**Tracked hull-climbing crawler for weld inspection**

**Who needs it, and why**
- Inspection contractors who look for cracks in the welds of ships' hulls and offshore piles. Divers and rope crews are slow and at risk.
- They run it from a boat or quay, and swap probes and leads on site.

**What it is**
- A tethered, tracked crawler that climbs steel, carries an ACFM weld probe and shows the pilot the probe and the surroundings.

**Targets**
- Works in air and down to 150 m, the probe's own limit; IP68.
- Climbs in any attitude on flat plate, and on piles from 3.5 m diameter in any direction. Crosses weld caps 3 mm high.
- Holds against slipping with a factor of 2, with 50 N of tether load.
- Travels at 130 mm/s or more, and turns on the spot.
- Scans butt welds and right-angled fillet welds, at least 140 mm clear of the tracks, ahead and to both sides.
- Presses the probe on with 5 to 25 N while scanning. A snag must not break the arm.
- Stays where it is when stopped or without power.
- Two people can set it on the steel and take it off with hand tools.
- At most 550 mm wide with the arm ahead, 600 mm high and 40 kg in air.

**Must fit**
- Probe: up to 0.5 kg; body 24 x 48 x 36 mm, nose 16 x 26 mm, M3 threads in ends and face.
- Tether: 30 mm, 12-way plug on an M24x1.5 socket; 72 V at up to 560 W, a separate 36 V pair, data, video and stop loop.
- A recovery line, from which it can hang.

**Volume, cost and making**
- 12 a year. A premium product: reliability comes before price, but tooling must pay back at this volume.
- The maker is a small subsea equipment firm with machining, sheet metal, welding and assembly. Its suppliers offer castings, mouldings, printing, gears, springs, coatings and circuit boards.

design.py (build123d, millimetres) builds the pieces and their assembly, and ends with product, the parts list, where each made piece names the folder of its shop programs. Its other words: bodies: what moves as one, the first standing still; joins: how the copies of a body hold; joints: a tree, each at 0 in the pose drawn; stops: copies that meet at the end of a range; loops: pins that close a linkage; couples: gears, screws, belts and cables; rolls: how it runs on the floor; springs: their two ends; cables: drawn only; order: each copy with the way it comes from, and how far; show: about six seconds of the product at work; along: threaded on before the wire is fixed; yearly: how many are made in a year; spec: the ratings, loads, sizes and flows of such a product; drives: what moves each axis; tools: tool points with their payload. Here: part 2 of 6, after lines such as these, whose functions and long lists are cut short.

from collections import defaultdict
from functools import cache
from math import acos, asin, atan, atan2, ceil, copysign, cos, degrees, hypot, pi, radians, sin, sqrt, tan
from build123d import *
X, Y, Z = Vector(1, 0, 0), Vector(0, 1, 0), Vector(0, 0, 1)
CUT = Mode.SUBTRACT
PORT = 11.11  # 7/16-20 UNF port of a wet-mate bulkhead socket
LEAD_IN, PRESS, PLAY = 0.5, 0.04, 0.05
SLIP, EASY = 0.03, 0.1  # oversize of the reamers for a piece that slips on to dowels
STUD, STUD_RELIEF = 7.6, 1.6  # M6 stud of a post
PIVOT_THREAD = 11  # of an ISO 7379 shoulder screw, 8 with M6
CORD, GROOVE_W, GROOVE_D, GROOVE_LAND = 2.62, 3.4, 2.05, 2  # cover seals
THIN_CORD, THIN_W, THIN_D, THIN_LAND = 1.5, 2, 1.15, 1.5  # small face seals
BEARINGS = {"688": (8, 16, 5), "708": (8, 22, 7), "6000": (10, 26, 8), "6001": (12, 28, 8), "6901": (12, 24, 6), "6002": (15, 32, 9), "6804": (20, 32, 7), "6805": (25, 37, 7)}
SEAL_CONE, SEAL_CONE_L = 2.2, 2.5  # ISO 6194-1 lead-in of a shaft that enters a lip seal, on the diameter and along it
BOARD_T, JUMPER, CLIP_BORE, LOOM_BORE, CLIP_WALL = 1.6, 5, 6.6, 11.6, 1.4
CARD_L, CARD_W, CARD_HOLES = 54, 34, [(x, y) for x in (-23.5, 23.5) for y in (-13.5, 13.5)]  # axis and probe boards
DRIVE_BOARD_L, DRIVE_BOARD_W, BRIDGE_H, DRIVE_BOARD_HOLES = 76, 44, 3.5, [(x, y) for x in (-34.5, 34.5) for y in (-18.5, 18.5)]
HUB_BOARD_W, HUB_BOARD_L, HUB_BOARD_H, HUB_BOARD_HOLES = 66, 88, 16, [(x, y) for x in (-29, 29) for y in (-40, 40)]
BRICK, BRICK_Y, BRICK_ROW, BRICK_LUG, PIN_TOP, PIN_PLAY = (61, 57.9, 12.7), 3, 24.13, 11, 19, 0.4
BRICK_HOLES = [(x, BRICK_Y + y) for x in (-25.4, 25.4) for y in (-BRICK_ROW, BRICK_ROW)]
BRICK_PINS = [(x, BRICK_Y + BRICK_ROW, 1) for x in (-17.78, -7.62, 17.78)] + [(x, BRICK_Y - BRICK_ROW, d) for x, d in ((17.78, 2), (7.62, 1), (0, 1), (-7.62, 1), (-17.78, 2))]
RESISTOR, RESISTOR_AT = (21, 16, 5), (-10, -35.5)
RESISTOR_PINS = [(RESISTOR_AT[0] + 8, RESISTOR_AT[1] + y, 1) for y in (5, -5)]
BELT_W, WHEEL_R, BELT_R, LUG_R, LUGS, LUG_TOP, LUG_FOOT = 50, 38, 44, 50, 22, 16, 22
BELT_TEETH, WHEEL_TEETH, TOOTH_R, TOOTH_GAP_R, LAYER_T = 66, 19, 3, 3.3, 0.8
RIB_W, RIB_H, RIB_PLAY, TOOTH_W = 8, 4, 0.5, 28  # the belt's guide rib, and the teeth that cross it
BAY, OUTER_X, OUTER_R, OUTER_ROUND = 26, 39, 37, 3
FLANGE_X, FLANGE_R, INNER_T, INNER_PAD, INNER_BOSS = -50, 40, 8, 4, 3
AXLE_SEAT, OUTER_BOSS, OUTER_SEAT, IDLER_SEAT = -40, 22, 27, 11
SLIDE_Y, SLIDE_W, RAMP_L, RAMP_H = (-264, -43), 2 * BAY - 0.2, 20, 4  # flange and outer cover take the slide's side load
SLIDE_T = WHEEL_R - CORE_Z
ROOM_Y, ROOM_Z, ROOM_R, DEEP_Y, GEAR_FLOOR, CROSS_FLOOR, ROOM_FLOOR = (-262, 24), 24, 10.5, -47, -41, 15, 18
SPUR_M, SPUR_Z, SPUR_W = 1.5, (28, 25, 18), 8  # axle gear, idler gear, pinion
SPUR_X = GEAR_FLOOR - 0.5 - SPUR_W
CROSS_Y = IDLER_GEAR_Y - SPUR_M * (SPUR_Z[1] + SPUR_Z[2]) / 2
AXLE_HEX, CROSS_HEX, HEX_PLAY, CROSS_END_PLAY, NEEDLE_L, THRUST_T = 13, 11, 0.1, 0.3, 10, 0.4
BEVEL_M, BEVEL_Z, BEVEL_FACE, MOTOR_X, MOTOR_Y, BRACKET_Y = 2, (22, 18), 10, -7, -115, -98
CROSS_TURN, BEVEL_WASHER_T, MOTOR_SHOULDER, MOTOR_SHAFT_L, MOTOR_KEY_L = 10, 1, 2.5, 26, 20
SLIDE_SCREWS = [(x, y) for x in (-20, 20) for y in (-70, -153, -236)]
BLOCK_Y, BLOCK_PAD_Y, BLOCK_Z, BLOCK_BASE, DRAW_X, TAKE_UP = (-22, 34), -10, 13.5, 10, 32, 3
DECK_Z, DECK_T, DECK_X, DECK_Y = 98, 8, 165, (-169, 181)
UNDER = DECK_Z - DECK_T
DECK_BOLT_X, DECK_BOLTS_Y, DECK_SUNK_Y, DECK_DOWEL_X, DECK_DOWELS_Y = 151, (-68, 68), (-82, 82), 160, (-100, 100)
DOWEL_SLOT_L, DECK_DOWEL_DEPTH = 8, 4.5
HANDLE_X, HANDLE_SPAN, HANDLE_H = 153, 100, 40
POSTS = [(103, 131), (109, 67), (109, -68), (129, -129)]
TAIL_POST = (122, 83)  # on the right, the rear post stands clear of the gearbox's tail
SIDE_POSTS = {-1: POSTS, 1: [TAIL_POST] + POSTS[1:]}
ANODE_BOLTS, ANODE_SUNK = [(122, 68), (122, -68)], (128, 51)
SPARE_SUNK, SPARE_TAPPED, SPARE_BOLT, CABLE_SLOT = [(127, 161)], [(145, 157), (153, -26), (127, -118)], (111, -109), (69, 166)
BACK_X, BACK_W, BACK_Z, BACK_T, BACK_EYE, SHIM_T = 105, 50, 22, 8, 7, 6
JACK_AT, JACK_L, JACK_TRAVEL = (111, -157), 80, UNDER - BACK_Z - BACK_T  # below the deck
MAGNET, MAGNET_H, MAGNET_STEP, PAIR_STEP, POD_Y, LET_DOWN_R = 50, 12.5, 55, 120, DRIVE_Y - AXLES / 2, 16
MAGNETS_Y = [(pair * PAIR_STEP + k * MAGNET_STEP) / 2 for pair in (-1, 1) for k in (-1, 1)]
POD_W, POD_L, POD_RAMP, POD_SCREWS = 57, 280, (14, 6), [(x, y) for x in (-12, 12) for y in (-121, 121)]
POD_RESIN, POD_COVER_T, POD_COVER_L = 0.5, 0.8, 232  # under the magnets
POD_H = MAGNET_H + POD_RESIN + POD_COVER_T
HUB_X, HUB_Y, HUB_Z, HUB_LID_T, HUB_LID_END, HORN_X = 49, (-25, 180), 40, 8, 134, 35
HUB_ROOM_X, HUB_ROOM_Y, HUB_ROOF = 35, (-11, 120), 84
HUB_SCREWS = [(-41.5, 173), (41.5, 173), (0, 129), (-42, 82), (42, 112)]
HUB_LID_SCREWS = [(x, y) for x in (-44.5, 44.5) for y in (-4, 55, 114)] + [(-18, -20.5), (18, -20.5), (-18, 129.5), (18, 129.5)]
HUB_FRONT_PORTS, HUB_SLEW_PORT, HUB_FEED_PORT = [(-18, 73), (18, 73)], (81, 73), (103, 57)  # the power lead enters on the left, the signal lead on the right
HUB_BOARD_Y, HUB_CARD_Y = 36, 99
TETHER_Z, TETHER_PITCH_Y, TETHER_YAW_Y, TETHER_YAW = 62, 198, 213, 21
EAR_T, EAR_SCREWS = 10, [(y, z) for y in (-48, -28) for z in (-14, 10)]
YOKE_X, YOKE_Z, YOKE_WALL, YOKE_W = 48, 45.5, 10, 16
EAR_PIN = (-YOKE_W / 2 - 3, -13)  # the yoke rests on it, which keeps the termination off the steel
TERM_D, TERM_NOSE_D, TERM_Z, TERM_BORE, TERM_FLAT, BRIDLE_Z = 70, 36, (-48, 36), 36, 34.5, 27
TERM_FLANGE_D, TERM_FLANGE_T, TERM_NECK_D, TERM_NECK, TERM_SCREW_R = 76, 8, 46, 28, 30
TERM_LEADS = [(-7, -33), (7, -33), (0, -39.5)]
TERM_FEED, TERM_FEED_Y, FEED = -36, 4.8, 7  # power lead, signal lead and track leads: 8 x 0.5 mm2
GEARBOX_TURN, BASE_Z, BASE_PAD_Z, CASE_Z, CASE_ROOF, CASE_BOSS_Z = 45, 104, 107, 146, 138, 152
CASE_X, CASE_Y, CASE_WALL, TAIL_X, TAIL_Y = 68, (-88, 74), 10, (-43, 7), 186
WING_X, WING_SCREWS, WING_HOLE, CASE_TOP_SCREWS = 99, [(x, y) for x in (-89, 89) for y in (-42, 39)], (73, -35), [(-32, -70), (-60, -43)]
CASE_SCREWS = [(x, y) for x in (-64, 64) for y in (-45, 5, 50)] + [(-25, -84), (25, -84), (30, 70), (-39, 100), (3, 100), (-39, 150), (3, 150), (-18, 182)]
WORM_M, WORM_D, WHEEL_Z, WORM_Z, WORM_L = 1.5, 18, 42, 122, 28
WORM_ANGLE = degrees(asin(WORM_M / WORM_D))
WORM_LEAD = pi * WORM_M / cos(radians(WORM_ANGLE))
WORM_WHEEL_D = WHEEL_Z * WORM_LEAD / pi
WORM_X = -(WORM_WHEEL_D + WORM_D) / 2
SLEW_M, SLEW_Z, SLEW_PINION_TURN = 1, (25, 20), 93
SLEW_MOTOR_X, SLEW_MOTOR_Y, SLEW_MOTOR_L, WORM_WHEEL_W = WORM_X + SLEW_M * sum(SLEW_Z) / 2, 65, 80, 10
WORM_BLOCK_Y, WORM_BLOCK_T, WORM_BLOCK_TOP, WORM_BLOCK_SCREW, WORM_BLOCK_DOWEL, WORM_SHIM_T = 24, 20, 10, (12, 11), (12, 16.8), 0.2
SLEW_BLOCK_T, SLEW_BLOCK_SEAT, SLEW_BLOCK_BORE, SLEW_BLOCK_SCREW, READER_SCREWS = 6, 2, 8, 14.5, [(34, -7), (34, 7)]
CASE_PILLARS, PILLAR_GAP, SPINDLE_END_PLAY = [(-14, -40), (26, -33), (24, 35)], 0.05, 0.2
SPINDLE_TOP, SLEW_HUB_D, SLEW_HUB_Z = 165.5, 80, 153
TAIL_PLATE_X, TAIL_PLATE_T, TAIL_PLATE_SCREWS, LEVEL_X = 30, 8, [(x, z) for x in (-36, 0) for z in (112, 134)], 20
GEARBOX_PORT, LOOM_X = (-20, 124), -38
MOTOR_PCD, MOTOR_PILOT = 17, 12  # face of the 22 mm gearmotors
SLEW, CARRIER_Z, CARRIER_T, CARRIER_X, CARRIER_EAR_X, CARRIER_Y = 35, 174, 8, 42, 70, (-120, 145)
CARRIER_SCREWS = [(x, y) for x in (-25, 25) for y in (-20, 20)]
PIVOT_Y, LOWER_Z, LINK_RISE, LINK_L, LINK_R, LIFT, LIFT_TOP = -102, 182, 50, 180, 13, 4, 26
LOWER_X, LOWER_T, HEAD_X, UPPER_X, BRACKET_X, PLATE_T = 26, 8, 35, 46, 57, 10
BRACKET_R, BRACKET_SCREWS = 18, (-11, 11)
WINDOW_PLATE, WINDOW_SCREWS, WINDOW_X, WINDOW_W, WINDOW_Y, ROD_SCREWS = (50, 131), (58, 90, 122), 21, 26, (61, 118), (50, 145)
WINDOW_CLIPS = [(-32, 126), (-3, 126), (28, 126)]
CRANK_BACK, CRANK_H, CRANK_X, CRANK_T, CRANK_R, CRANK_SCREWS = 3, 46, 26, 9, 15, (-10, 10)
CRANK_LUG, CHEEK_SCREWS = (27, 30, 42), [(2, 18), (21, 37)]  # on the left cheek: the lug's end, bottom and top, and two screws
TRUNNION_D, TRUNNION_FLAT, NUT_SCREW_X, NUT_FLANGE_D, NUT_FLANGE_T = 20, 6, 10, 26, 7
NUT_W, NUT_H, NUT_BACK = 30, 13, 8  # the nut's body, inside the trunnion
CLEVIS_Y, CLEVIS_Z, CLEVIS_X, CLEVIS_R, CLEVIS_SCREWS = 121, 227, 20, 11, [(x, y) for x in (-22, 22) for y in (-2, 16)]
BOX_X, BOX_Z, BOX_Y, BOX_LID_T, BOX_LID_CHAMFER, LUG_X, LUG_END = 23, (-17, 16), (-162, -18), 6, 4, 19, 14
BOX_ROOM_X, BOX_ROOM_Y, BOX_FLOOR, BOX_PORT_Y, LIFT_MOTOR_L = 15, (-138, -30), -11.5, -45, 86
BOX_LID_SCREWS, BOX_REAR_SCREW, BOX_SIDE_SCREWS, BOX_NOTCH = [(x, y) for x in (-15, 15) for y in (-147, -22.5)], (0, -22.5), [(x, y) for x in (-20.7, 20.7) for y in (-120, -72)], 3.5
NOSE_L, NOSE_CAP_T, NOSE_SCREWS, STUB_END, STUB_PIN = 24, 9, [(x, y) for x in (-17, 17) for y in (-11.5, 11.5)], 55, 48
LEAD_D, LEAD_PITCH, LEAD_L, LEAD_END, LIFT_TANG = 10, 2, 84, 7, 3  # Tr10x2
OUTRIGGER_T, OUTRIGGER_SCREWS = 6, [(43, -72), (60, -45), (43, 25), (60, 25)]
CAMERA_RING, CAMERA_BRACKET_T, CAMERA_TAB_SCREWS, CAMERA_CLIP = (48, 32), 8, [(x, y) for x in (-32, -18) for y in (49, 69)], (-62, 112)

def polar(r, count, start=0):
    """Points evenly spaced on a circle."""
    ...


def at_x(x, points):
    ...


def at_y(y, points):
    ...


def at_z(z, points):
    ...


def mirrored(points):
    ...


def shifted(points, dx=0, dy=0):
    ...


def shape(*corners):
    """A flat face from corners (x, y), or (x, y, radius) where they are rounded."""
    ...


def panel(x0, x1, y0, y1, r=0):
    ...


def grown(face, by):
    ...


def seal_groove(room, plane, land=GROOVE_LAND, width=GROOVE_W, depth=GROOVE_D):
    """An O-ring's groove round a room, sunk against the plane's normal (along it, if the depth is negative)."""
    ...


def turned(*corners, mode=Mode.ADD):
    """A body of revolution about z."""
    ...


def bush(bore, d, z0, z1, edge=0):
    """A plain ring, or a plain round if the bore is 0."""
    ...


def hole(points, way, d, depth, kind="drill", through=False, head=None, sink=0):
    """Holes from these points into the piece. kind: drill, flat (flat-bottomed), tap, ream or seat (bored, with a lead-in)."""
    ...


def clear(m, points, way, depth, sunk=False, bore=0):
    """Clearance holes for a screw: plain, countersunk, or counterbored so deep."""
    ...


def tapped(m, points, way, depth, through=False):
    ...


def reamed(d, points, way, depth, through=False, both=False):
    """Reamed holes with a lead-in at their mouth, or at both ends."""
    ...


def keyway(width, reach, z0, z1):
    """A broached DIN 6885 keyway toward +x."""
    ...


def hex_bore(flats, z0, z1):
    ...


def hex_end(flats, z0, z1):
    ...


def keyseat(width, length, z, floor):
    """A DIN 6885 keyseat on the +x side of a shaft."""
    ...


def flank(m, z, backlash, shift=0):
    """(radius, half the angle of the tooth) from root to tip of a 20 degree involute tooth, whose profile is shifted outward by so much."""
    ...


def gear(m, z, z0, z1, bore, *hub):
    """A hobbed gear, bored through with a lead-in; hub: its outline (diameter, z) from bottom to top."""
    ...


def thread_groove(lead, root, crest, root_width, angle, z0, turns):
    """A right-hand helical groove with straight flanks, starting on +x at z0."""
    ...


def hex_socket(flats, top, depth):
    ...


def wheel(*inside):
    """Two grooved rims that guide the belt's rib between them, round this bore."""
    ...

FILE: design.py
@cache
def make_drive_wheel():
    with BuildPart() as part:
        wheel((36, BELT_W / 2, LEAD_IN), (36, OUTER_BOSS - 1), (17, OUTER_BOSS - 1, LEAD_IN), (17, -BELT_W / 2, LEAD_IN))
        keyway(5, 10.8, -BELT_W / 2, OUTER_BOSS - 1)
        hole(at_z(-BELT_W / 2, polar(21.5, 6, 30)), Z, 18.5, BELT_W, through=True)
    return part.part


@cache
def make_idler_wheel():
    half = BELT_W / 2
    with BuildPart() as part:
        wheel((32, half, LEAD_IN), (32, IDLER_SEAT), (25, IDLER_SEAT), (25, -IDLER_SEAT), (32, -IDLER_SEAT), (32, -half, LEAD_IN))
        hole(at_z(half, polar(24.5, 11)), -Z, 12, BELT_W, through=True)
    return part.part


@cache
def make_drive_axle():
    """A cone leads each end into its seal, and the wheel is pressed against a shoulder"""
    start, inboard, end = SPUR_X + 0.2, AXLE_SEAT + 9, OUTER_SEAT + 7.3
    with BuildPart() as axle:
        turned((0, start), (14.6, start), (14.6, GEAR_FLOOR), (15, GEAR_FLOOR + 0.5), (15, inboard), (20 - SEAL_CONE, inboard), (20, inboard + SEAL_CONE_L), (20, -BELT_W / 2),
               (17 + PRESS, -BELT_W / 2), (17 + PRESS, OUTER_BOSS - 2), (16, OUTER_BOSS - 1), (16, OUTER_SEAT - SEAL_CONE_L), (16 - SEAL_CONE, OUTER_SEAT), (12, OUTER_SEAT), (12, end, LEAD_IN), (0, end))
        hex_end(AXLE_HEX - HEX_PLAY, start, SPUR_X + SPUR_W)
        keyseat(5, 36, -2, 5.5)
        tapped(6, [(0, 0, start)], Z, 10)
    return axle.part


@cache
def make_idler_axle():
    half = [(10 - PLAY, BAY + 2.8, 0.3), (10 - PLAY, BAY), (15, BAY, LEAD_IN), (15, IDLER_SEAT), (18, IDLER_SEAT, 0.3)]
    with BuildPart() as axle:
        turned((0, BAY + 2.8), *half, *[(c[0], -c[1], *c[2:]) for c in half[::-1]], (0, -BAY - 2.8))
        for s in (-1, 1):
            tapped(5, [(0, 0, s * (BAY + 2.8))], -s * Z, 13)
    return axle.part


@cache
def make_tension_block():
    with BuildPart() as block:
        with BuildSketch():
            add(panel(*BLOCK_Y, -BLOCK_Z, BLOCK_Z, 3.5))
        extrude(amount=BLOCK_BASE)
        with BuildSketch():
            add(panel(BLOCK_PAD_Y, BLOCK_Y[1], -BLOCK_Z, BLOCK_Z, 3.5))
        extrude(amount=OUTER_X - BAY)
        with BuildSketch():  # lightening
            add(panel(9, BLOCK_Y[1] - 3, 3 - BLOCK_Z, BLOCK_Z - 3, 3.5))
        extrude(amount=BLOCK_BASE, mode=CUT)
        hole([(0, 0, 0)], Z, 10, 3, "seat")
        clear(5, [(0, 0, OUTER_X - BAY)], -Z, OUTER_X - BAY - 3, bore=5)
        tapped(4, [(BLOCK_Y[0], 0, DRAW_X - BAY)], X, 14)
    return block.part


@cache
def make_belt_slide():
    with BuildPart() as slide:
        with BuildSketch():
            add(panel(-SLIDE_W / 2, SLIDE_W / 2, *SLIDE_Y, 3))
        extrude(amount=SLIDE_T)
        for width, high in ((TOOTH_W, TOOTH_R), (RIB_W, RIB_H)):
            with BuildSketch(Plane.XY.offset(SLIDE_T)):
                add(panel(-width / 2 - RIB_PLAY, width / 2 + RIB_PLAY, *SLIDE_Y))
            extrude(amount=-high - RIB_PLAY, mode=CUT)
        with BuildSketch(Plane.YZ):  # ramps, for a belt that a weld has pushed in
            for end, run in zip(SLIDE_Y, (RAMP_L, -RAMP_L)):
                add(shape((end, SLIDE_T - RAMP_H), (end + run, SLIDE_T), (end, SLIDE_T)))
        extrude(amount=SLIDE_W / 2, both=True, mode=CUT)
        clear(3, at_z(SLIDE_T, SLIDE_SCREWS), -Z, SLIDE_T, bore=3)
    return slide.part


@cache
def make_cross_shaft():
    """Both its gears sit on hexagons"""
    with BuildPart() as shaft:
        turned((0, FLANGE_X - 8), (10, FLANGE_X - 8, LEAD_IN), (10, SPUR_X), (12.4, SPUR_X), (12.4, SPUR_X + SPUR_W), (15, SPUR_X + SPUR_W), (15, 4), (12.4, 4), (12.4, CROSS_FLOOR),
               (10, CROSS_FLOOR), (10, CROSS_FLOOR + 8, LEAD_IN), (0, CROSS_FLOOR + 8))
        hex_end(CROSS_HEX - HEX_PLAY, SPUR_X, SPUR_X + SPUR_W)
        hex_end(CROSS_HEX - HEX_PLAY, 4, CROSS_FLOOR)
    return shaft.part


@cache
def make_axle_gear():
    with BuildPart() as part:
        gear(SPUR_M, SPUR_Z[0], 0, SPUR_W, AXLE_HEX - 0.1)
        hex_bore(AXLE_HEX, 0, SPUR_W)
    return part.part


@cache
def make_idler_gear():
    with BuildPart() as part:
        gear(SPUR_M, SPUR_Z[1], 0, SPUR_W, 14, (23, 0), (23, SPUR_W), (20, NEEDLE_L))
    return part.part


@cache
def make_track_pinion():
    with BuildPart() as part:
        gear(SPUR_M, SPUR_Z[2], 0, SPUR_W, CROSS_HEX - 0.1)
        hex_bore(CROSS_HEX, 0, SPUR_W)
    return part.part


def bevel_teeth(z, mate, face, phase):
    """The tooth gaps of a straight bevel gear whose apex is the origin and whose back lies toward +z."""
    cone, reach = atan(z / mate), BEVEL_M * hypot(z, mate) / 2
    virtual = z / cos(cone)
    side = flank(BEVEL_M, virtual, 0.2)
    side = [side[0], side[-4], side[-2], (side[-1][0] + 0.4, side[-1][1] - 0.25 / side[-1][0])]
    gap = [(r, s * (pi / virtual - a)) for s, run in ((1, side), (-1, side[::-1])) for r, a in run]
    rise = lambda r, a: r * cos(a) - BEVEL_M * virtual / 2
    spots = [Vector(reach * sin(cone) + rise(r, a) * cos(cone), r * sin(a), reach * cos(cone) - rise(r, a) * sin(cone)) for r, a in gap]
    one = Solid.make_loft([Wire.make_polygon([p * f for p in spots]) for f in (1.04, 1 - (face + 1.2) / reach)], ruled=True)
    add([Rot(0, 0, phase + 360 * (k + 0.5) / z) * one for k in range(z)], mode=CUT, clean=False)


def bevel_rim(z, mate, face):
    """(diameter, z) of a bevel blank from the root at its back, over the tips, to the root at its toe."""
    cone, reach = atan(z / mate), BEVEL_M * hypot(z, mate) / 2
    spot = lambda up, f: (2 * f * (reach * sin(cone) + up * cos(cone)), f * (reach * cos(cone) - up * sin(cone)))
    return [spot(-1.7 * BEVEL_M, 1), spot(BEVEL_M, 1), spot(BEVEL_M, 1 - face / reach), spot(-1.5 * BEVEL_M, 1 - face / reach)]


@cache
def make_bevel_wheel():
    """At the rated pull the flanks bear 940 MPa and the roots 165; at the peak, 1210 and 270"""
    front, back, rim, bore = 4 - MOTOR_X, CROSS_FLOOR - MOTOR_X, bevel_rim(*BEVEL_Z, BEVEL_FACE), CROSS_HEX - 0.1
    with BuildPart() as part:
        turned((bore, back), (15, back), (15, back - 0.5), (rim[0][0] - 2, back - 0.5), *rim, (18, rim[-1][1]), (18, front), (bore, front))
        bevel_teeth(*BEVEL_Z, BEVEL_FACE, -CROSS_TURN)
        hex_bore(CROSS_HEX, front, back)
    return part.part


@cache
def make_bevel_pinion():
    """Its ground shank runs in a needle bearing, and a washer behind its teeth takes their thrust. Its toe is faced, to pass the spur pinion on its way in"""
    rim, back, end = bevel_rim(*BEVEL_Z[::-1], BEVEL_FACE), CROSS_Y - BRACKET_Y - BEVEL_WASHER_T - PLAY, CROSS_Y - MOTOR_Y - MOTOR_SHOULDER
    with BuildPart() as part:
        turned((12, end, 0.3), (20, end, LEAD_IN), (20, back), (rim[0][0] - 2, back), *rim, (12, rim[-1][1]))
        split(bisect_by=Plane.XY.offset(SPUR_M * (SPUR_Z[2] / 2 + 1) + 0.3))
        bevel_teeth(*BEVEL_Z[::-1], BEVEL_FACE, 180 / BEVEL_Z[1])
        keyway(4, 7.8, rim[-1][1], end)
    return part.part


# ======== Deck, magnets, hub and tether gimbal ========

@cache
def make_deck():
    front, rear = DECK_Y
    half = [(11, rear - 28, 10), (34, rear, 4), (DECK_X - 13, rear, 4), (DECK_X, rear - 13, 4), (DECK_X, front + 43, 8), (DECK_X - 44, front, 16)]
    with BuildPart() as deck:
        with BuildSketch():
            add(shape(*half, *[(-x, y, r) for x, y, r in half[::-1]]))
            with Locations(CABLE_SLOT):
                SlotOverall(28, 18, mode=CUT)  # wide enough for the slew lead's moulded plug
            with Locations(*mirrored([(DECK_X - 20, rear - 10)])):
                SlotOverall(14, 6.6, mode=CUT)
            with Locations(*mirrored([(SPARE_BOLT[0], SPARE_BOLT[1] - 10)])):
                SlotOverall(32, 6.6, rotation=90, mode=CUT)
            add(Rot(0, 0, -GEARBOX_TURN) * panel(10 - CASE_X, CASE_X - 10, CASE_Y[0] + 10, CASE_Y[1] - 14, 24), mode=CUT)  # window under the gearbox
        extrude(amount=DECK_T)
        with BuildSketch():  # the rear dowel places a track, and the front one, in its slot, aims it
            with Locations(*mirrored([(DECK_DOWEL_X, DECK_DOWELS_Y[0])])):
                SlotOverall(DOWEL_SLOT_L, 6 + SLIP, rotation=90)
        extrude(amount=DECK_DOWEL_DEPTH, mode=CUT)
        clear(6, at_z(DECK_T, mirrored([(DECK_BOLT_X, y) for y in DECK_BOLTS_Y] + ANODE_BOLTS)), -Z, DECK_T)
        clear(6, at_z(DECK_T, mirrored([(DECK_BOLT_X, y) for y in DECK_SUNK_Y] + [ANODE_SUNK]) + [(s * x, y) for s in (-1, 1) for x, y in SIDE_POSTS[s]] + HUB_SCREWS), -Z, DECK_T, sunk=True)
        clear(6, at_z(0, mirrored([(HANDLE_X, s * HANDLE_SPAN / 2) for s in (-1, 1)])), Z, DECK_T, sunk=True)
        hole(at_z(DECK_T, mirrored(SPARE_SUNK)), -Z, 5, DECK_T, "tap", True, sink=11.2)
        hole(at_z(DECK_T, mirrored([JACK_AT])), -Z, 13.5, DECK_T, through=True)
        hole(at_z(DECK_T, mirrored([(DECK_BOLT_X - 2, 0)])), -Z, 8, DECK_T, through=True)
        tapped(4, at_z(DECK_T, mirrored(SPARE_TAPPED) + [DECK_CLIP]), -Z, DECK_T, through=True)
        tapped(6, at_z(DECK_T, WING_SCREWS_ON_DECK), -Z, DECK_T, through=True)
        reamed(6 + SLIP, at_z(0, mirrored([(DECK_DOWEL_X, DECK_DOWELS_Y[1])])), Z, DECK_DOWEL_DEPTH)
    return deck.part


DECK_CLIP = (3, 141)
WING_SCREWS_ON_DECK = [tuple(Vector(x, y).rotate(Axis.Z, -GEARBOX_TURN))[:2] for x, y in WING_SCREWS]


@cache
def make_handle():
    half = HANDLE_SPAN / 2
    with BuildPart() as handle:
        with BuildLine(Plane.YZ):
            FilletPolyline((-half, 0), (-half, HANDLE_H), (half, HANDLE_H), (half, 0), radius=19)
        with BuildSketch():
            with Locations((0, -half)):
                SlotOverall(17, 12)
        sweep()
        hole([(0, -half, 0), (0, half, 0)], Z, 6, 14, "flat")
    return handle.part


LET_DOWN = [p for y in MAGNETS_Y for p in shifted(polar(LET_DOWN_R, 3, 90), 0, POD_Y + y)]


@cache
def make_back_plate():
    """Closes the magnets' circuit. Each magnet is let down on to it, against its pull of 600 N, by three long brass screws in the holes behind it"""
    half, eye = BACK_W / 2, BACK_EYE
    front, rear = (POD_Y + s * (MAGNETS_Y[-1] + MAGNET / 2 + 2) for s in (-1, 1))
    (rear_x, rear_y), (front_x, front_y), (jack_x, jack_y) = shifted([POSTS[0], POSTS[-1], JACK_AT], -BACK_X)
    with BuildPart() as plate:
        with BuildSketch():
            add(shape((-half, front, 6), (jack_x - eye, jack_y - eye - 2, 6), (jack_x + eye, jack_y - eye - 2, 6), (front_x + eye, front_y - 4, 6), (front_x + eye, front_y + 4, 4), (half, front_y + 12, 4),
                      (half, rear, 3), (rear_x + eye, rear_y + eye, 6), (rear_x - eye, rear_y + eye, 6), (-half, rear, 3)))
        extrude(amount=BACK_T)
        tapped(6, at_z(BACK_T, shifted(POSTS + [TAIL_POST], -BACK_X)), -Z, BACK_T, through=True)
        tapped(8, [(jack_x, jack_y, BACK_T)], -Z, BACK_T, through=True)
        tapped(5, at_z(BACK_T, LET_DOWN), -Z, BACK_T, through=True)
        tapped(4, at_z(BACK_T, shifted(POD_SCREWS, 0, POD_Y)), -Z, BACK_T, through=True)
    return plate.part


@cache
def make_magnet():
    with BuildPart() as magnet:
        with BuildSketch():
            RectangleRounded(MAGNET, MAGNET, 1.5)
        extrude(amount=-MAGNET_H)
    return magnet.part


def magnet_pocket():
    half = MAGNET / 2 + 1
    return panel(-half, half, -half, half, 3.5)


@cache
def make_magnet_potting():
    """Fills the pocket and covers the magnet, so that no water reaches it"""
    magnet = make_magnet()
    with BuildPart() as resin:
        with BuildSketch():
            add(magnet_pocket())
        extrude(amount=-MAGNET_H - POD_RESIN)
        add(magnet, mode=CUT)
    return resin.part


@cache
def make_magnet_frame():
    """Its pockets guide the magnets on to the plate, and it bears none of their pull; its ramps lead it over a weld"""
    run, rise = POD_RAMP
    with BuildPart() as frame:
        with BuildSketch():
            RectangleRounded(POD_W, POD_L, 6)
            with Locations(*[(0, y) for y in MAGNETS_Y]):
                add(magnet_pocket(), mode=CUT)
        extrude(amount=-POD_H)
        with BuildSketch(Plane.XY.offset(-POD_H)):
            Rectangle(POD_W + 2, POD_COVER_L + 0.6)
        extrude(amount=POD_COVER_T, mode=CUT)
        with BuildSketch(Plane.YZ):
            for s in (-1, 1):
                add(shape((s * POD_L / 2, rise - POD_H), (s * (POD_L / 2 - run), -POD_H), (s * POD_L / 2, -POD_H)))
        extrude(amount=POD_W / 2, both=True, mode=CUT)
        clear(4, at_z(-POD_H, POD_SCREWS), Z, POD_H, bore=5)
    return frame.part


@cache
def make_magnet_cover():
    """A nonmagnetic wear plate, bedded in the potting"""
    with BuildPart() as cover:
        with BuildSketch():
            RectangleRounded(POD_W - 1, POD_COVER_L, 2)
        extrude(amount=POD_COVER_T)
    return cover.part


@cache
def make_jack_screw():
    with BuildPart() as screw:
        turned((0, -JACK_L), (6, -JACK_L, LEAD_IN), (6, 2 - JACK_L), (8, 2 - JACK_L, 0.6), (8, 0), (13, 0), (13, 8, 0.8), (0, 8))
        hex_socket(6, 8, 4.4)
    return screw.part


@cache
def make_post(d, length, thread=14):
    """A round post, tapped M6 above and with a stud below."""
    with BuildPart() as post:
        turned((0, -STUD), (6, -STUD, 0.7), (6, -STUD_RELIEF), (4.5, -STUD_RELIEF), (4.5, 0), (d, 0, 0.3), (d, length, 0.3), (0, length))
        tapped(6, [(0, 0, length)], -Z, thread)
    return post.part


def make_magnet_post():
    """Its screw holds with the shim or without"""
    return make_post(12, UNDER - SHIM_T - BACK_Z - BACK_T, 19)


@cache
def make_anode():
    """Its seat under the deck is masked, so that it lies on bare metal."""
    with BuildPart() as anode:
        with BuildSketch():
            add(panel(-9, 9, -76, 76, 4))
        extrude(amount=-9)
        hole(at_z(0, shifted(ANODE_BOLTS + [ANODE_SUNK], -125)), -Z, 6, 9, through=True)
    return anode.part


def hub_room():
    return panel(-HUB_ROOM_X, HUB_ROOM_X, *HUB_ROOM_Y, ROOM_R)


@cache
def make_hub():
    """Holds converter, hub board and the drivers of slew and lift; its two horns carry the tether gimbal."""
    with BuildPart() as hub:
        with BuildSketch(Plane.XY.offset(HUB_Z)):
            add(shape((-HUB_X, HUB_Y[0], 6), (HUB_X, HUB_Y[0], 6), (HUB_X, HUB_Y[1], 2), (HORN_X, HUB_Y[1], 2), (HORN_X, HUB_LID_END + 2, 10.5), (-HORN_X, HUB_LID_END + 2, 10.5), (-HORN_X, HUB_Y[1], 2), (-HUB_X, HUB_Y[1], 2)))
        extrude(amount=UNDER - HUB_Z)
        with BuildSketch(Plane.XY.offset(HUB_Z)):
            add(hub_room())
        extrude(amount=HUB_ROOF - HUB_Z, mode=CUT)
        for s, end in ((-1, 74), (1, 58)):  # lightening
            with BuildSketch(Plane.YZ.offset(s * HUB_X)):
                add(panel(HUB_Y[0] + 8, end, HUB_Z + 14, UNDER - 4, 7.5))
            extrude(amount=-s * 9, mode=CUT)
        seal_groove(hub_room(), Plane.XY.offset(HUB_Z), depth=-GROOVE_D)
        tapped(4, at_z(HUB_Z, HUB_LID_SCREWS), Z, 10)
        tapped(6, at_z(UNDER, HUB_SCREWS), -Z, 10)
        tapped(PORT, at_y(HUB_Y[0], HUB_FRONT_PORTS), Y, HUB_ROOM_Y[0] - HUB_Y[0], through=True)
        tapped(PORT, [(HUB_X, *HUB_SLEW_PORT)], -X, HUB_X - HUB_ROOM_X, through=True)
        for s in (-1, 1):
            tapped(PORT, [(s * HUB_X, *HUB_FEED_PORT)], -s * X, HUB_X - HUB_ROOM_X, through=True)
            tapped(5, at_x(s * HUB_X, shifted(EAR_SCREWS, TETHER_PITCH_Y, TETHER_Z)), -s * X, 8)
    return hub.part


@cache
def make_hub_lid():
    """The heat of converter and brake resistor leaves through it"""
    with BuildPart() as lid:
        with BuildSketch():
            add(panel(-HUB_X, HUB_X, HUB_Y[0], HUB_LID_END + 1, 6))
        extrude(amount=-HUB_LID_T)
        clear(4, at_z(-HUB_LID_T, HUB_LID_SCREWS), Z, HUB_LID_T)
        tapped(3, at_z(0, shifted(BRICK_HOLES + [RESISTOR_AT], 0, HUB_BOARD_Y)), -Z, 5.7)
        tapped(2.5, at_z(0, shifted(HUB_BOARD_HOLES, 0, HUB_BOARD_Y) + shifted(CARD_HOLES, 0, HUB_CARD_Y)), -Z, 5.7)
    return lid.part


def solder_pins(pins, foot):
    with BuildSketch(Plane.XY.offset(foot)) as rounds:
        for x, y, d in pins:
            with Locations((x, y)):
                Circle(d / 2)
    extrude(rounds.sketch, PIN_TOP - foot)


@cache
def make_converter():
    """Its pins stand up through the hub board."""
    width, length, high = BRICK
    with BuildPart() as brick:
        with BuildSketch():
            with Locations((0, BRICK_Y)):
                RectangleRounded(width, length, 2)
        extrude(amount=high)
        solder_pins(BRICK_PINS, high)
        clear(3, at_z(high, BRICK_HOLES), -Z, high, bore=high - BRICK_LUG)
    return brick.part


@cache
def make_brake_resistor():
    width, length, high = RESISTOR
    with BuildPart() as resistor:
        with BuildSketch():
            with Locations(RESISTOR_AT):
                RectangleRounded(width, length, 1)
        extrude(amount=high)
        solder_pins(RESISTOR_PINS, high)
        clear(3, at_z(high, [RESISTOR_AT]), -Z, high)
    return resistor.part


@cache
def make_board(length, width, holes, pins=()):
    with BuildPart() as board:
        with BuildSketch():
            RectangleRounded(length, width, 3)
            with Locations(*holes):
                Circle(1.35, mode=CUT)
            for x, y, d in pins:
                with Locations((x, y)):
                    Circle((d + PIN_PLAY) / 2, mode=CUT)
        extrude(amount=BOARD_T)
    return board.part


def make_drive_board():
    return make_board(DRIVE_BOARD_L, DRIVE_BOARD_W, tuple(DRIVE_BOARD_HOLES))


def make_axis_board():
    return make_board(CARD_L, CARD_W, tuple(CARD_HOLES))

def make_probe_board():
    return make_board(CARD_L, CARD_W, tuple(CARD_HOLES))


def make_hub_board():
    return make_board(HUB_BOARD_W, HUB_BOARD_L, tuple(HUB_BOARD_HOLES), tuple(BRICK_PINS + RESISTOR_PINS))


@cache
def make_gimbal_ear():
    with BuildPart() as ear:
        with BuildSketch():
            add(shape((-55, -21, 4), (-16, -21, 8), (10.5, -9, 9), (10.5, 9, 9), (-16, 17, 8), (-55, 17, 4)))
        extrude(amount=EAR_T)
        reamed(10, [(0, 0, EAR_T)], -Z, EAR_T, through=True, both=True)
        reamed(6, [(*EAR_PIN, EAR_T)], -Z, EAR_T, through=True, both=True)
        clear(5, at_z(EAR_T, EAR_SCREWS), -Z, EAR_T)
    return ear.part


YOKE_CLIPS = [(-20, 0), (20, 1)]


@cache
def make_gimbal_yoke():
    """A frame on the pitch axis, with two tongues that reach back to the yaw axis."""
    reach = TETHER_YAW_Y - TETHER_PITCH_Y
    with BuildPart() as yoke:
        with BuildSketch(Plane.XZ):
            RectangleRounded(2 * YOKE_X, 2 * YOKE_Z, 22)
            RectangleRounded(2 * (YOKE_X - YOKE_WALL), 2 * (YOKE_Z - YOKE_WALL), 12, mode=CUT)
        extrude(amount=YOKE_W / 2, both=True)
        for s in (-1, 1):
            with BuildSketch(Plane.XY.offset(s * YOKE_Z)):
                add(shape((-26, 0), (26, 0), (26, YOKE_W / 2), (15, YOKE_W / 2, 5.5), (9, reach + 11, 9), (-9, reach + 11, 9), (-15, YOKE_W / 2, 5.5), (-26, YOKE_W / 2)))
            extrude(amount=-s * YOKE_WALL)
        for s in (-1, 1):
            reamed(10, [(0, reach, s * YOKE_Z)], -s * Z, YOKE_WALL, through=True)
            tapped(6, [(s * YOKE_X, 0, 0)], -s * X, YOKE_WALL, through=True)
        tapped(4, at_z(YOKE_Z, YOKE_CLIPS), -Z, YOKE_WALL, through=True)
    return yoke.part


@cache
def make_termination():
    """The tether's cores are spliced and potted in here; x is up."""
    nose, back = TERM_Z
    with BuildPart() as body:
        turned((0, nose), (TERM_NOSE_D, nose, 3), (TERM_NOSE_D, -26), (TERM_D, -9), (TERM_D, back, LEAD_IN), (TERM_BORE, back, 1), (TERM_BORE, -14), (25, -14), (25, nose + 4), (0, nose + 4))
        for s in (-1, 1):
            with BuildSketch(Plane.YZ.offset(s * TERM_FLAT)):
                add(panel(-10, 10, -12, 12))
            extrude(amount=s, mode=CUT)
            with BuildSketch(Plane.XZ.offset(s * TERM_FLAT)):
                add(panel(-10, 10, BRIDLE_Z - 10, back))
            extrude(amount=s, mode=CUT)
        for s in (-1, 1):
            tapped(6, [(s * TERM_FLAT, 0, 0)], -s * X, PIVOT_THREAD + 2)
            tapped(6, [(0, s * TERM_FLAT, BRIDLE_Z)], -s * Y, 12)
        tapped(4, at_z(back, polar(TERM_SCREW_R, 6)), -Z, 10)
        hole(at_x(TERM_NOSE_D / 2, TERM_LEADS), -X, 6.2, 13, through=True)
        hole(at_x(-TERM_NOSE_D / 2, mirrored([(TERM_FEED_Y, TERM_FEED)])), X, 8, 11, through=True)
    return body.part


def radial_groove(d, z):
    """The corners of a groove for a 2 mm cord in a spigot, from z upward."""
    return [(d, z), (d - 3.1, z), (d - 3.1, z + 2.65), (d, z + 2.65)]


@cache
def make_tether_flange():
    spigot = TERM_BORE - PLAY
    with BuildPart() as flange:
        turned((18, -9), (spigot, -9, 0.8), *radial_groove(spigot, -6), (spigot, 0), (TERM_FLANGE_D, 0, 0.3), (TERM_FLANGE_D, TERM_FLANGE_T, 1), (TERM_NECK_D + 4, TERM_FLANGE_T), (TERM_NECK_D, TERM_FLANGE_T + 2),
               (TERM_NECK_D, TERM_NECK, LEAD_IN), (18, TERM_NECK))
        tapped(24, [(0, 0, TERM_NECK)], -Z, 16)
        clear(4, at_z(TERM_FLANGE_T, polar(TERM_SCREW_R, 6)), -Z, TERM_FLANGE_T)
    return flange.part


@cache
def make_tether_socket():
    with BuildPart() as socket:
        turned((16, -13), (24, -13, 1), (24, 0), (47, 0, 0.5), (47, 4, 0.5), (34, 4), (34, 18, 1), (16, 18))
    return socket.part


@cache
def make_tether_plug():
    with BuildPart() as plug:
        turned((34, 4), (38, 4), (38, 7), (44, 7, 1), (44, 22, 0.7), (42, 22), (42, 23), (44, 23, 0.7), (44, 40), (39, 48), (32, 48), (32, 38), (16, 38), (16, 18), (34, 18))
    return plug.part


@cache
def make_tether_ferrule():
    with BuildPart() as ferrule:
        turned((16, 38), (32, 38), (32, 48), (35, 48), (35, 62, 0.7), (30.2, 62), (30.2, 50), (16, 50))
    return ferrule.part


@cache
def make_bobbin():
    """The eye of a bridle wire lies in its groove."""
    with BuildPart() as bobbin:
        turned((6.6, 0), (11, 0), (11, 4), (19, 4, 0.4), (19, 7), (12, 7), (12, 11), (19, 11), (19, 15, 0.4), (6.6, 15))
    return bobbin.part


# ======== Slew gearbox ========

def case_outline(inset=0):
    x, (front, rear), (left, right) = CASE_X - inset, CASE_Y, TAIL_X
    nook = 7.5 + inset * 0.5
    return shape((-x, front + inset, 34 - inset), (x, front + inset, 34 - inset), (x, rear - inset, 18 - inset), (right - inset, rear - inset, nook), (right - inset, TAIL_Y - inset, 2 + inset * 0.4),
                 (left + inset, TAIL_Y - inset, 2 + inset * 0.4), (left + inset, rear - inset, nook), (-x, rear - inset, 14 - inset * 0.6))


def case_room():
    return case_outline(CASE_WALL)


def tail_pocket():
    """Floor and roof are thinner where the room is narrow."""
    return panel(TAIL_X[0] + CASE_WALL + 2, TAIL_X[1] - CASE_WALL - 2, SLEW_MOTOR_Y + 3, TAIL_Y - CASE_WALL - 2, ROOM_R)


SLEW_FEET, SLEW_DOWELS = ([(WORM_X + s * x, t * (WORM_BLOCK_Y + y)) for s in (-1, 1) for t in (-1, 1)] for x, y in (WORM_BLOCK_SCREW, WORM_BLOCK_DOWEL))
SLEW_MOTOR_FEET = [(SLEW_MOTOR_X + s * SLEW_BLOCK_SCREW, SLEW_MOTOR_Y - SLEW_BLOCK_T / 2) for s in (-1, 1)]


@cache
def make_gearbox_base():
    front, rear = CASE_Y
    with BuildPart() as base:
        with BuildSketch(Plane.XY.offset(DECK_Z)):
            add(shape((-CASE_X, front, 34), (CASE_X, front, 34), (CASE_X, -53), (WING_X, -53, 8), (WING_X, 44, 3), (81, 55, 3), (CASE_X, 55), (CASE_X, rear, 18), (TAIL_X[1], rear, 7.5), (TAIL_X[1], TAIL_Y, 2),
                      (-59, TAIL_Y, 6), (-59, rear + 8, 6), (-CASE_X, rear - 2, 6), (-CASE_X, 55), (-81, 55, 3), (-WING_X, 44, 3), (-WING_X, -53, 8), (-CASE_X, -53)))
        extrude(amount=BASE_Z - DECK_Z)
        with BuildSketch(Plane.XY.offset(BASE_Z)):  # locates the case
            add(grown(case_room(), -0.1))
        extrude(amount=BASE_PAD_Z - BASE_Z)
        with BuildSketch(Plane.XY.offset(BASE_PAD_Z)):
            add(tail_pocket())
        extrude(amount=-5, mode=CUT)
        hole([(0, 0, BASE_PAD_Z)], -Z, 37, 7, "seat")
        hole([(0, 0, BASE_PAD_Z - 7)], -Z, 31, 0.4, "flat")
        clear(6, at_z(BASE_Z, WING_SCREWS), -Z, BASE_Z - DECK_Z)
        tapped(4, at_z(BASE_Z, mirrored([WING_HOLE])), -Z, BASE_Z - DECK_Z, through=True)
        clear(3, at_z(DECK_Z, CASE_SCREWS), Z, BASE_Z - DECK_Z, sunk=True)
        tapped(3, at_z(BASE_PAD_Z, SLEW_MOTOR_FEET + READER_SCREWS), -Z, 6)
        tapped(4, at_z(BASE_PAD_Z, SLEW_FEET), -Z, 6.2)
        reamed(3, at_z(BASE_PAD_Z, SLEW_DOWELS), -Z, 5.5)
    return base.part


@cache
def make_gearbox_case():
    with BuildPart() as case:
        with BuildSketch(Plane.XY.offset(BASE_Z)):
            add(case_outline())
        extrude(amount=CASE_Z - BASE_Z)
        with BuildSketch(Plane.XY.offset(CASE_Z)):
            Circle(26)
        extrude(amount=CASE_BOSS_Z - CASE_Z)
        with BuildSketch(Plane.XY.offset(BASE_Z)):
            add(case_room())
        extrude(amount=CASE_ROOF - BASE_Z, mode=CUT)
        with BuildSketch(Plane.XY.offset(CASE_ROOF)):
            add(tail_pocket())
        extrude(amount=4, mode=CUT)
        with BuildSketch(Plane.XY.offset(BASE_PAD_Z + PILLAR_GAP)):
            with Locations(*CASE_PILLARS):
                Circle(6)
        extrude(amount=CASE_ROOF - BASE_PAD_Z - PILLAR_GAP)
        seal_groove(case_room(), Plane.XY.offset(BASE_Z), THIN_LAND, THIN_W, -THIN_D)
        hole([(0, 0, CASE_ROOF)], Z, 37, 7 + SPINDLE_END_PLAY, "seat")
        hole([(0, 0, CASE_ROOF + 7 + SPINDLE_END_PLAY)], Z, 31, 1 - SPINDLE_END_PLAY, "flat")
        hole([(0, 0, CASE_BOSS_Z)], -Z, 37, 6, "seat")
        tapped(3, at_z(BASE_Z, CASE_SCREWS), Z, 8)
        tapped(3, at_z(CASE_Z, CASE_TOP_SCREWS), -Z, 5)
        tapped(4, at_y(TAIL_Y, TAIL_PLATE_SCREWS), -Y, 7.2)
        tapped(PORT, at_x(CASE_X, [GEARBOX_PORT]), -X, CASE_WALL, through=True)
        tapped(8, [(LEVEL_X, CASE_Y[1], 124)], -Y, CASE_WALL, through=True)
        hole([(-CASE_X, -50, 131)], X, 5, CASE_WALL + 1, "tap", True, sink=11.2)  # grease plug
    return case.part


@cache
def make_tail_plate():
    with BuildPart() as plate:
        with BuildSketch():
            add(panel(TAIL_X[0], TAIL_PLATE_X, BASE_Z + 1, CASE_Z, 2))
        extrude(amount=TAIL_PLATE_T)
        clear(4, at_z(0, TAIL_PLATE_SCREWS + [(LEVEL_X, 116), (LEVEL_X, 132)]), Z, TAIL_PLATE_T)
        tapped(4, [(LOOM_X, CASE_Z, TAIL_PLATE_T / 2)], -Y, 7.2)
    return plate.part


@cache
def make_inclinometer():
    with BuildPart() as sensor:
        with BuildSketch():
            RectangleRounded(18, 26, 2)
        extrude(amount=33)
        hole(at_z(0, [(0, -8), (0, 8)]), Z, 4, 10, "flat")
    return sensor.part


@cache
def make_spindle():
    with BuildPart() as spindle:
        turned((0, BASE_PAD_Z - 6.5), (25, BASE_PAD_Z - 6.5, LEAD_IN), (25, BASE_PAD_Z), (28, BASE_PAD_Z, 0.3), (28, 113), (33, 113, 0.3), (33, 116, 0.3), (25 + PRESS, 116), (25 + PRESS, CASE_ROOF - 1), (25, CASE_ROOF),
               (25, SLEW_HUB_Z, 0.8), (20 - PLAY, SLEW_HUB_Z), (20 - PLAY, SPINDLE_TOP, LEAD_IN), (0, SPINDLE_TOP))
        keyseat(6, 16, 127, 9)
        keyseat(6, 20, SLEW_HUB_Z + 10.3, 6.5)
        tapped(6, [(0, 0, SPINDLE_TOP)], -Z, 14)
        hole([(0, 0, BASE_PAD_Z - 6.5)], Z, 14, 39)
    return spindle.part


@cache
def make_worm_wheel():
    """Its throat wraps the worm, so that the teeth touch along lines, at 270 MPa under the rated torque"""
    top, half, rim, crest = CASE_ROOF - WORM_Z, WORM_WHEEL_W / 2, 67.5, WORM_D / 2 + WORM_M
    sections = []
    for z in (-half - 0.2, 0, half + 0.2):
        side = flank(WORM_WHEEL_D / WHEEL_Z, WHEEL_Z, 0.06, crest - sqrt(crest ** 2 - z ** 2))[-5::2]
        twist = 2 * z * tan(radians(WORM_ANGLE)) / WORM_WHEEL_D
        spot = lambda r, a: Vector(r * cos(a + twist), r * sin(a + twist), z)
        up, down = [spot(r, a) for r, a in side], [spot(r, 2 * pi / WHEEL_Z - a) for r, a in side[::-1]]
        mouth = Wire.make_polygon([up[-1], spot(side[-1][0] + 4, pi / WHEEL_Z), down[0]], close=False)
        sections.append(Wire([Edge.make_three_point_arc(*up), *mouth.edges(), Edge.make_three_point_arc(*down), Edge.make_line(down[-1], up[0])]))
    gap = Solid.make_loft(sections)
    with BuildPart() as part:
        turned((25, -6, 0.3), (38, -6), (38, -half), (rim, -half), (rim, half), (38, half), (38, top - 1, 0.3), (28.5, top - 1), (28.5, top), (25, top, 0.3))
        Torus(-WORM_X + 2 * WORM_M, crest + 0.1, mode=CUT)
        add([Rot(0, 0, 360 * k / WHEEL_Z) * gap for k in range(WHEEL_Z)], mode=CUT, clean=False)
        keyway(6, 15.3, -6, top)
    return part.part


WORM_GAP = WORM_LEAD / 2 + 0.02 - 2 * 1.25 * WORM_M * tan(radians(20))
WORM_END = SLEW_MOTOR_Y - SLEW_BLOCK_T - 1


@cache
def make_worm():
    """Single start; its lead angle is under 5 degrees, so it holds the carrier by itself"""
    tip, root, half = WORM_D + 2 * WORM_M, WORM_D - 2.5 * WORM_M, WORM_L / 2
    with BuildPart() as worm:
        turned((0, -WORM_BLOCK_Y - 7), (8, -WORM_BLOCK_Y - 7, LEAD_IN), (8, -WORM_BLOCK_Y), (10.4, -WORM_BLOCK_Y), (10.4, -half), (tip, -half, 1.5), (tip, half, 1.5), (10.4, half), (10.4, WORM_BLOCK_Y),
               (8, WORM_BLOCK_Y), (8, WORM_END, LEAD_IN), (0, WORM_END))
        thread_groove(WORM_LEAD, root / 2, tip / 2, WORM_GAP, 40, -4 * WORM_LEAD, 8)
        with BuildSketch(Plane.XY.offset(WORM_END)):  # for the gear's set screw
            add(panel(-5, -3.4, -4, 4))
        extrude(amount=-7, mode=CUT)
    return worm.part


@cache
def make_worm_block():
    """Two dowels set the mesh and take the worm's thrust of up to 790 N"""
    drop, top, seat = WORM_Z - BASE_PAD_Z, WORM_BLOCK_TOP, BEARINGS["708"][2] + WORM_SHIM_T
    with BuildPart() as block:
        with BuildSketch():
            add(shape((-16, -drop, 1), (16, -drop, 1), (16, top), (7, top, 3.2), (4, 13.5, 3), (-4, 13.5, 3), (-7, top, 3.2), (-16, top)))
        extrude(amount=WORM_BLOCK_T)
        hole([(0, 0, 0)], Z, 22, seat, "seat")
        hole([(0, 0, seat)], Z, 17, WORM_BLOCK_T - seat, through=True)
        clear(4, at_y(top, mirrored([WORM_BLOCK_SCREW])), -Y, drop + top)
        reamed(3, at_y(top, mirrored([WORM_BLOCK_DOWEL])), -Y, drop + top, through=True)
    return block.part


@cache
def make_slew_motor_block():
    drop = WORM_Z - BASE_PAD_Z
    with BuildPart() as block:
        with BuildSketch():
            add(shape((-18, -drop), (18, -drop), (18, 0.5), (11, 0.5), (11, 12, 5), (-11, 12, 5), (-11, 0.5), (-18, 0.5)))
        extrude(amount=SLEW_BLOCK_T)
        hole([(0, 0, SLEW_BLOCK_T)], -Z, SLEW_BLOCK_BORE, SLEW_BLOCK_T, through=True)
        hole([(0, 0, 0)], Z, MOTOR_PILOT + 0.1, SLEW_BLOCK_SEAT, "seat")
        clear(2, at_z(SLEW_BLOCK_T, polar(MOTOR_PCD / 2, 3, 90)), -Z, SLEW_BLOCK_T, bore=2)
        clear(3, [(s * SLEW_BLOCK_SCREW, 0.5, SLEW_BLOCK_T / 2) for s in (-1, 1)], -Y, drop + 0.5)
    return block.part


def hub_gear(m, z, width, bore, hub, hub_length):
    """A spur gear with a hub above it and an M3 set screw from +x."""
    gear(m, z, 0, width, bore, (hub, 0), (hub, width + hub_length, 0.3))
    tapped(3, [(hub / 2, 0, width + hub_length / 2)], -X, hub / 2 - bore / 4, through=True)


@cache
def make_slew_gear():
    with BuildPart() as part:
        hub_gear(SLEW_M, SLEW_Z[0], 6, 8, 16, 7)
    return part.part


@cache
def make_slew_pinion():
    with BuildPart() as part:
        hub_gear(SLEW_M, SLEW_Z[1], 6, 6, 14, 7)
    return part.part


@cache
def make_encoder_head():
    with BuildPart() as head:
        with BuildSketch():
            add(panel(22.6, 40, -11, 11, 2))
        extrude(amount=5)
        clear(3, at_z(5, READER_SCREWS), -Z, 5)
    return head.part


@cache
def make_slew_hub():
    high = CARRIER_Z - CARRIER_T - SLEW_HUB_Z
    with BuildPart() as hub:
        bush(20, SLEW_HUB_D, 0, high, LEAD_IN)
        keyway(6, 12.8, 0, high)
        tapped(6, at_z(high, CARRIER_SCREWS), -Z, high, through=True)
    return hub.part


@cache
def make_clamp_washer():
    """Holds the hub down and centres the carrier"""
    with BuildPart() as washer:
        turned((0, 0), (30 - PLAY, 0, 0.3), (30 - PLAY, 5, LEAD_IN), (0, 5))
        clear(6, [(0, 0, 5)], -Z, 5, sunk=True)
    return washer.part


# ======== Carrier, lift and arm ========

BRACKET_FEET = mirrored([(BRACKET_X + PLATE_T / 2, PIVOT_Y + y) for y in BRACKET_SCREWS])


@cache
def make_carrier():
    front, rear = CARRIER_Y
    x, ear, notch = CARRIER_X, CARRIER_EAR_X, PIVOT_Y + LINK_R + 2
    with BuildPart() as carrier:
        with BuildSketch():
            add(shape((-x, rear, 4), (-x, -51, 6), (-ear, -83, 3), (-ear, front, 2), (-UPPER_X, front, 2), (-UPPER_X, notch, 5), (UPPER_X, notch, 5), (UPPER_X, front, 2), (ear, front, 2),
                      (ear, 36, 6), (x, 50, 6), (x, rear, 4)))
        extrude(amount=CARRIER_T)
        hole([(0, 0, 0)], Z, 30, 5.3, "seat")
        clear(6, at_z(CARRIER_T, CARRIER_SCREWS), -Z, CARRIER_T, sunk=True)
        clear(5, at_z(CARRIER_T, CAMERA_TAB_SCREWS), -Z, CARRIER_T, sunk=True)
        clear(5, at_z(0, BRACKET_FEET + shifted(CLEVIS_SCREWS, 0, CLEVIS_Y)), Z, CARRIER_T, sunk=True)
        tapped(5, at_z(CARRIER_T, OUTRIGGER_SCREWS), -Z, CARRIER_T, through=True)
        tapped(5, at_z(CARRIER_T, [(0, -6), (0, -46)]), -Z, CARRIER_T, through=True)
    return carrier.part


@cache
def make_pivot_bracket():
    """The origin is the lower pivot."""
    foot = CARRIER_Z - LOWER_Z
    with BuildPart() as bracket:
        with BuildSketch():
            add(shape((-BRACKET_R, foot), (BRACKET_R, foot), (BRACKET_R, LINK_RISE + 14, 10), (-BRACKET_R, LINK_RISE + 14, 10)))
        extrude(amount=PLATE_T)
        reamed(10, at_z(PLATE_T, [(0, 0), (0, LINK_RISE)]), -Z, PLATE_T, through=True, both=True)
        tapped(5, [(x, foot, PLATE_T / 2) for x in BRACKET_SCREWS], Y, 14)
    return bracket.part


@cache
def make_upper_link():
    """x runs forward from the rear pivot, z outward."""
    with BuildPart() as link:
        with BuildSketch():
            add(shape((-16, -LINK_R, 5), (LINK_L + LINK_R, -LINK_R, LINK_R - 0.5), (LINK_L + LINK_R, LINK_R, LINK_R - 0.5), (-16, LINK_R, 5)))
        extrude(amount=PLATE_T)
        tapped(6, [(0, 0, PLATE_T)], -Z, PLATE_T, through=True)
        reamed(10, [(LINK_L, 0, PLATE_T)], -Z, PLATE_T, through=True)
        clear(5, [(x, 0, PLATE_T) for x in WINDOW_SCREWS], -Z, PLATE_T, bore=5)
        clear(4, [(x, 0, PLATE_T) for x in CRANK_SCREWS], -Z, PLATE_T, sunk=True)
    return link.part


@cache
def make_lower_link():
    with BuildPart() as link:
        with BuildSketch():
            with Locations((LINK_L / 2, 0)):
                SlotCenterToCenter(LINK_L, 2 * LINK_R)
        extrude(amount=LOWER_T)
        tapped(6, at_z(LOWER_T, [(0, 0), (LINK_L, 0)]), -Z, LOWER_T, through=True)
        clear(5, [(x, 0, LOWER_T) for x in ROD_SCREWS], -Z, LOWER_T, bore=5)
        tapped(3, [(LINK_L - 18, 7, LOWER_T)], -Z, LOWER_T, through=True)
    return link.part


@cache
def make_cross_rod():
    with BuildPart() as rod:
        bush(0, 10, -LOWER_X, LOWER_X, 0.3)
        for s in (-1, 1):
            tapped(5, [(0, 0, s * LOWER_X)], -s * Z, 11)
    return rod.part


def make_pivot_spacer():
    return make_post(14, BRACKET_X - 1 - LOWER_X - LOWER_T)


@cache
def make_window_plate():
    with BuildPart() as plate:
        with BuildSketch():
            add(panel(-UPPER_X, UPPER_X, -WINDOW_PLATE[1], -WINDOW_PLATE[0]))
            with Locations(*mirrored([(WINDOW_X, -sum(WINDOW_Y) / 2)])):
                SlotOverall(WINDOW_Y[1] - WINDOW_Y[0], WINDOW_W, rotation=90, mode=CUT)
        extrude(amount=PLATE_T / 2, both=True)
        tapped(4, [(x, -y, PLATE_T / 2) for x, y in WINDOW_CLIPS], -Z, PLATE_T, through=True)
        tapped(3, at_z(PLATE_T / 2, [(x, -WINDOW_Y[0] - 3) for x in (-39, 0, 39)]), -Z, PLATE_T, through=True)
        for s in (-1, 1):
            tapped(5, [(s * UPPER_X, -y, 0) for y in WINDOW_SCREWS], -s * X, 8.5)
    return plate.part


@cache
def make_crank():
    """Joins the upper links at their pivot; two cheeks carry the trunnion."""
    back, (end, low, high) = CRANK_BACK + CRANK_R, CRANK_LUG
    lug = [(back - 1, low, 5.5), (end, low, 1), (end, high, 1), (back, high, 3.5)]
    with BuildPart() as crank:
        with BuildSketch(Plane.YZ):
            add(panel(-CRANK_R, CRANK_R, -10, 10))
        extrude(amount=UPPER_X, both=True)
        for s in (-1, 1):
            with BuildSketch(Plane.YZ.offset(s * CRANK_X)):
                add(shape((-CRANK_R, 0), (CRANK_R, 0), (CRANK_R, 10), *lug * (s < 0), (back, CRANK_H), (CRANK_BACK - CRANK_R, CRANK_H), (-CRANK_R, 10)))
                with Locations((CRANK_BACK, CRANK_H)):
                    Circle(CRANK_R)
            extrude(amount=s * CRANK_T)
        for s in (-1, 1):
            hole([(s * (CRANK_X + CRANK_T), CRANK_BACK, CRANK_H)], -s * X, TRUNNION_D + 2, CRANK_T, "seat", True)
            tapped(4, [(s * UPPER_X, y, 0) for y in CRANK_SCREWS], -s * X, 12)
            hole([(s * UPPER_X, 0, 0)], -s * X, 12, UPPER_X - 5)  # clears the pivot screw's tip, and lightens
        hole(at_x(-CRANK_X - CRANK_T, CHEEK_SCREWS), X, 3, CRANK_T, "tap", True, sink=2.24 * 3)
    return crank.part


@cache
def make_trunnion():
    """The nut lies in its window, so that the screw's thrust passes through the pivot; x is up, y forward."""
    half, r = CRANK_X + CRANK_T + 1, (TRUNNION_D - PLAY) / 2
    with BuildPart() as trunnion:
        bush(0, 2 * r, -half, half, 0.8)
        with BuildSketch(Plane.XZ.offset(-TRUNNION_FLAT)):  # seat of the nut's flange
            Rectangle(TRUNNION_D, NUT_W + 2)
        extrude(amount=-r, mode=CUT)
        with BuildSketch(Plane.XZ):
            RectangleRounded(NUT_H + 0.1, NUT_W + 0.1, 3.5)
        extrude(amount=r, both=True, mode=CUT)
        clear(4, [(r, 0, s * NUT_SCREW_X) for s in (-1, 1)], -X, r - NUT_H / 2, sunk=True)
    return trunnion.part


@cache
def make_lead_nut():
    """The arm's weight bears on its flange."""
    with BuildPart() as nut:
        with BuildSketch(Plane.XY.offset(-NUT_BACK)):
            RectangleRounded(NUT_W, NUT_H, 3.5)
        extrude(amount=NUT_BACK + TRUNNION_FLAT)
        bush(0, NUT_FLANGE_D, TRUNNION_FLAT, TRUNNION_FLAT + NUT_FLANGE_T)
        hole([(0, 0, -NUT_BACK)], Z, LEAD_D + 0.2, NUT_BACK + TRUNNION_FLAT + NUT_FLANGE_T, through=True)
        hole([(s * NUT_SCREW_X, NUT_H / 2, 0) for s in (-1, 1)], -Y, 4, NUT_H, through=True)
    return nut.part


@cache
def make_lead_screw():
    with BuildPart() as screw:
        turned((0, -13), (LEAD_END - PLAY, -13, LEAD_IN), (LEAD_END - PLAY, 0), (LEAD_D, 0), (LEAD_D, LEAD_L, 1.2), (0, LEAD_L))
        thread_groove(LEAD_PITCH, LEAD_D / 2 - 1.2, LEAD_D / 2, 0.65, 30, 2, LEAD_L // LEAD_PITCH)
        hole([(LEAD_END / 2, 0, STUB_PIN - STUB_END)], -X, 3, LEAD_END, through=True)
    return screw.part


@cache
def make_clevis():
    """The origin is the actuator's pivot."""
    foot, outside = CARRIER_Z - CLEVIS_Z, CLEVIS_X + PLATE_T
    with BuildPart() as clevis:
        with BuildSketch(Plane.YZ):
            add(shape((-CLEVIS_R, foot), (23, foot), (23, foot + 16, 5), (8, CLEVIS_R, CLEVIS_R - 0.5), (-CLEVIS_R, CLEVIS_R, CLEVIS_R - 0.5)))
        extrude(amount=outside, both=True)
        with BuildSketch(Plane.XZ):
            add(panel(-CLEVIS_X, CLEVIS_X, foot + 24, 2 * CLEVIS_R))
        extrude(amount=30, both=True, mode=CUT)
        reamed(10, [(outside, 0, 0)], -X, 2 * outside, through=True, both=True)
        tapped(5, at_z(foot, CLEVIS_SCREWS), Z, 10)
    return clevis.part


def box_room():
    return panel(-BOX_ROOM_X, BOX_ROOM_X, *BOX_ROOM_Y, 3.5)


def nose_bore(plane):
    """Bearing bore, seal step and motor screws of the lift; the plane is the motor's face."""
    spots, back = lambda z, points: [plane.from_local_coords((x, y, z)) for x, y in points], -plane.z_dir
    hole(spots(NOSE_L, [(0, 0)]), back, 28.5, THIN_D, "flat")
    hole(spots(NOSE_L - THIN_D, [(0, 0)]), back, 24, NOSE_L - THIN_D - 6, "seat")
    hole(spots(6, [(0, 0)]), back, MOTOR_PILOT + 0.1, 6, through=True, head=(21.5, 3))
    clear(2, spots(3, polar(MOTOR_PCD / 2, 3, 90)), back, 3)
    tapped(3, spots(NOSE_L, NOSE_SCREWS), back, 8)


BOX_MOTOR = Plane((0, BOX_ROOM_Y[0], 0), x_dir=X, z_dir=-Y)


@cache
def make_actuator_box():
    with BuildPart() as box:
        with BuildSketch(Plane.XY.offset(BOX_Z[0])):
            add(panel(-BOX_X, BOX_X, *BOX_Y, 2))
        extrude(amount=BOX_Z[1] - BOX_Z[0])
        with BuildSketch(Plane.XY.offset(BOX_Z[0] + 5)):
            add(panel(-LUG_X, LUG_X, BOX_Y[1] - 4, LUG_END, 2))
        extrude(amount=BOX_Z[1] - BOX_Z[0] - 7)
        with BuildSketch(Plane.XY.offset(BOX_Z[1])):
            add(box_room())
        extrude(amount=BOX_FLOOR - BOX_Z[1], mode=CUT)
        seal_groove(box_room(), Plane.XY.offset(BOX_Z[1]), THIN_LAND, THIN_W, THIN_D)
        nose_bore(BOX_MOTOR)
        tapped(3, at_z(BOX_Z[1], BOX_LID_SCREWS + [BOX_REAR_SCREW]), -Z, 7)
        tapped(2.5, at_z(BOX_Z[1], BOX_SIDE_SCREWS), -Z, 7)
        tapped(PORT, [(BOX_X, BOX_PORT_Y, 0)], -X, BOX_X - BOX_ROOM_X, through=True)
        for s in (-1, 1):
            tapped(6, [(s * LUG_X, 0, 0)], -s * X, PIVOT_THREAD + 2)
    return box.part
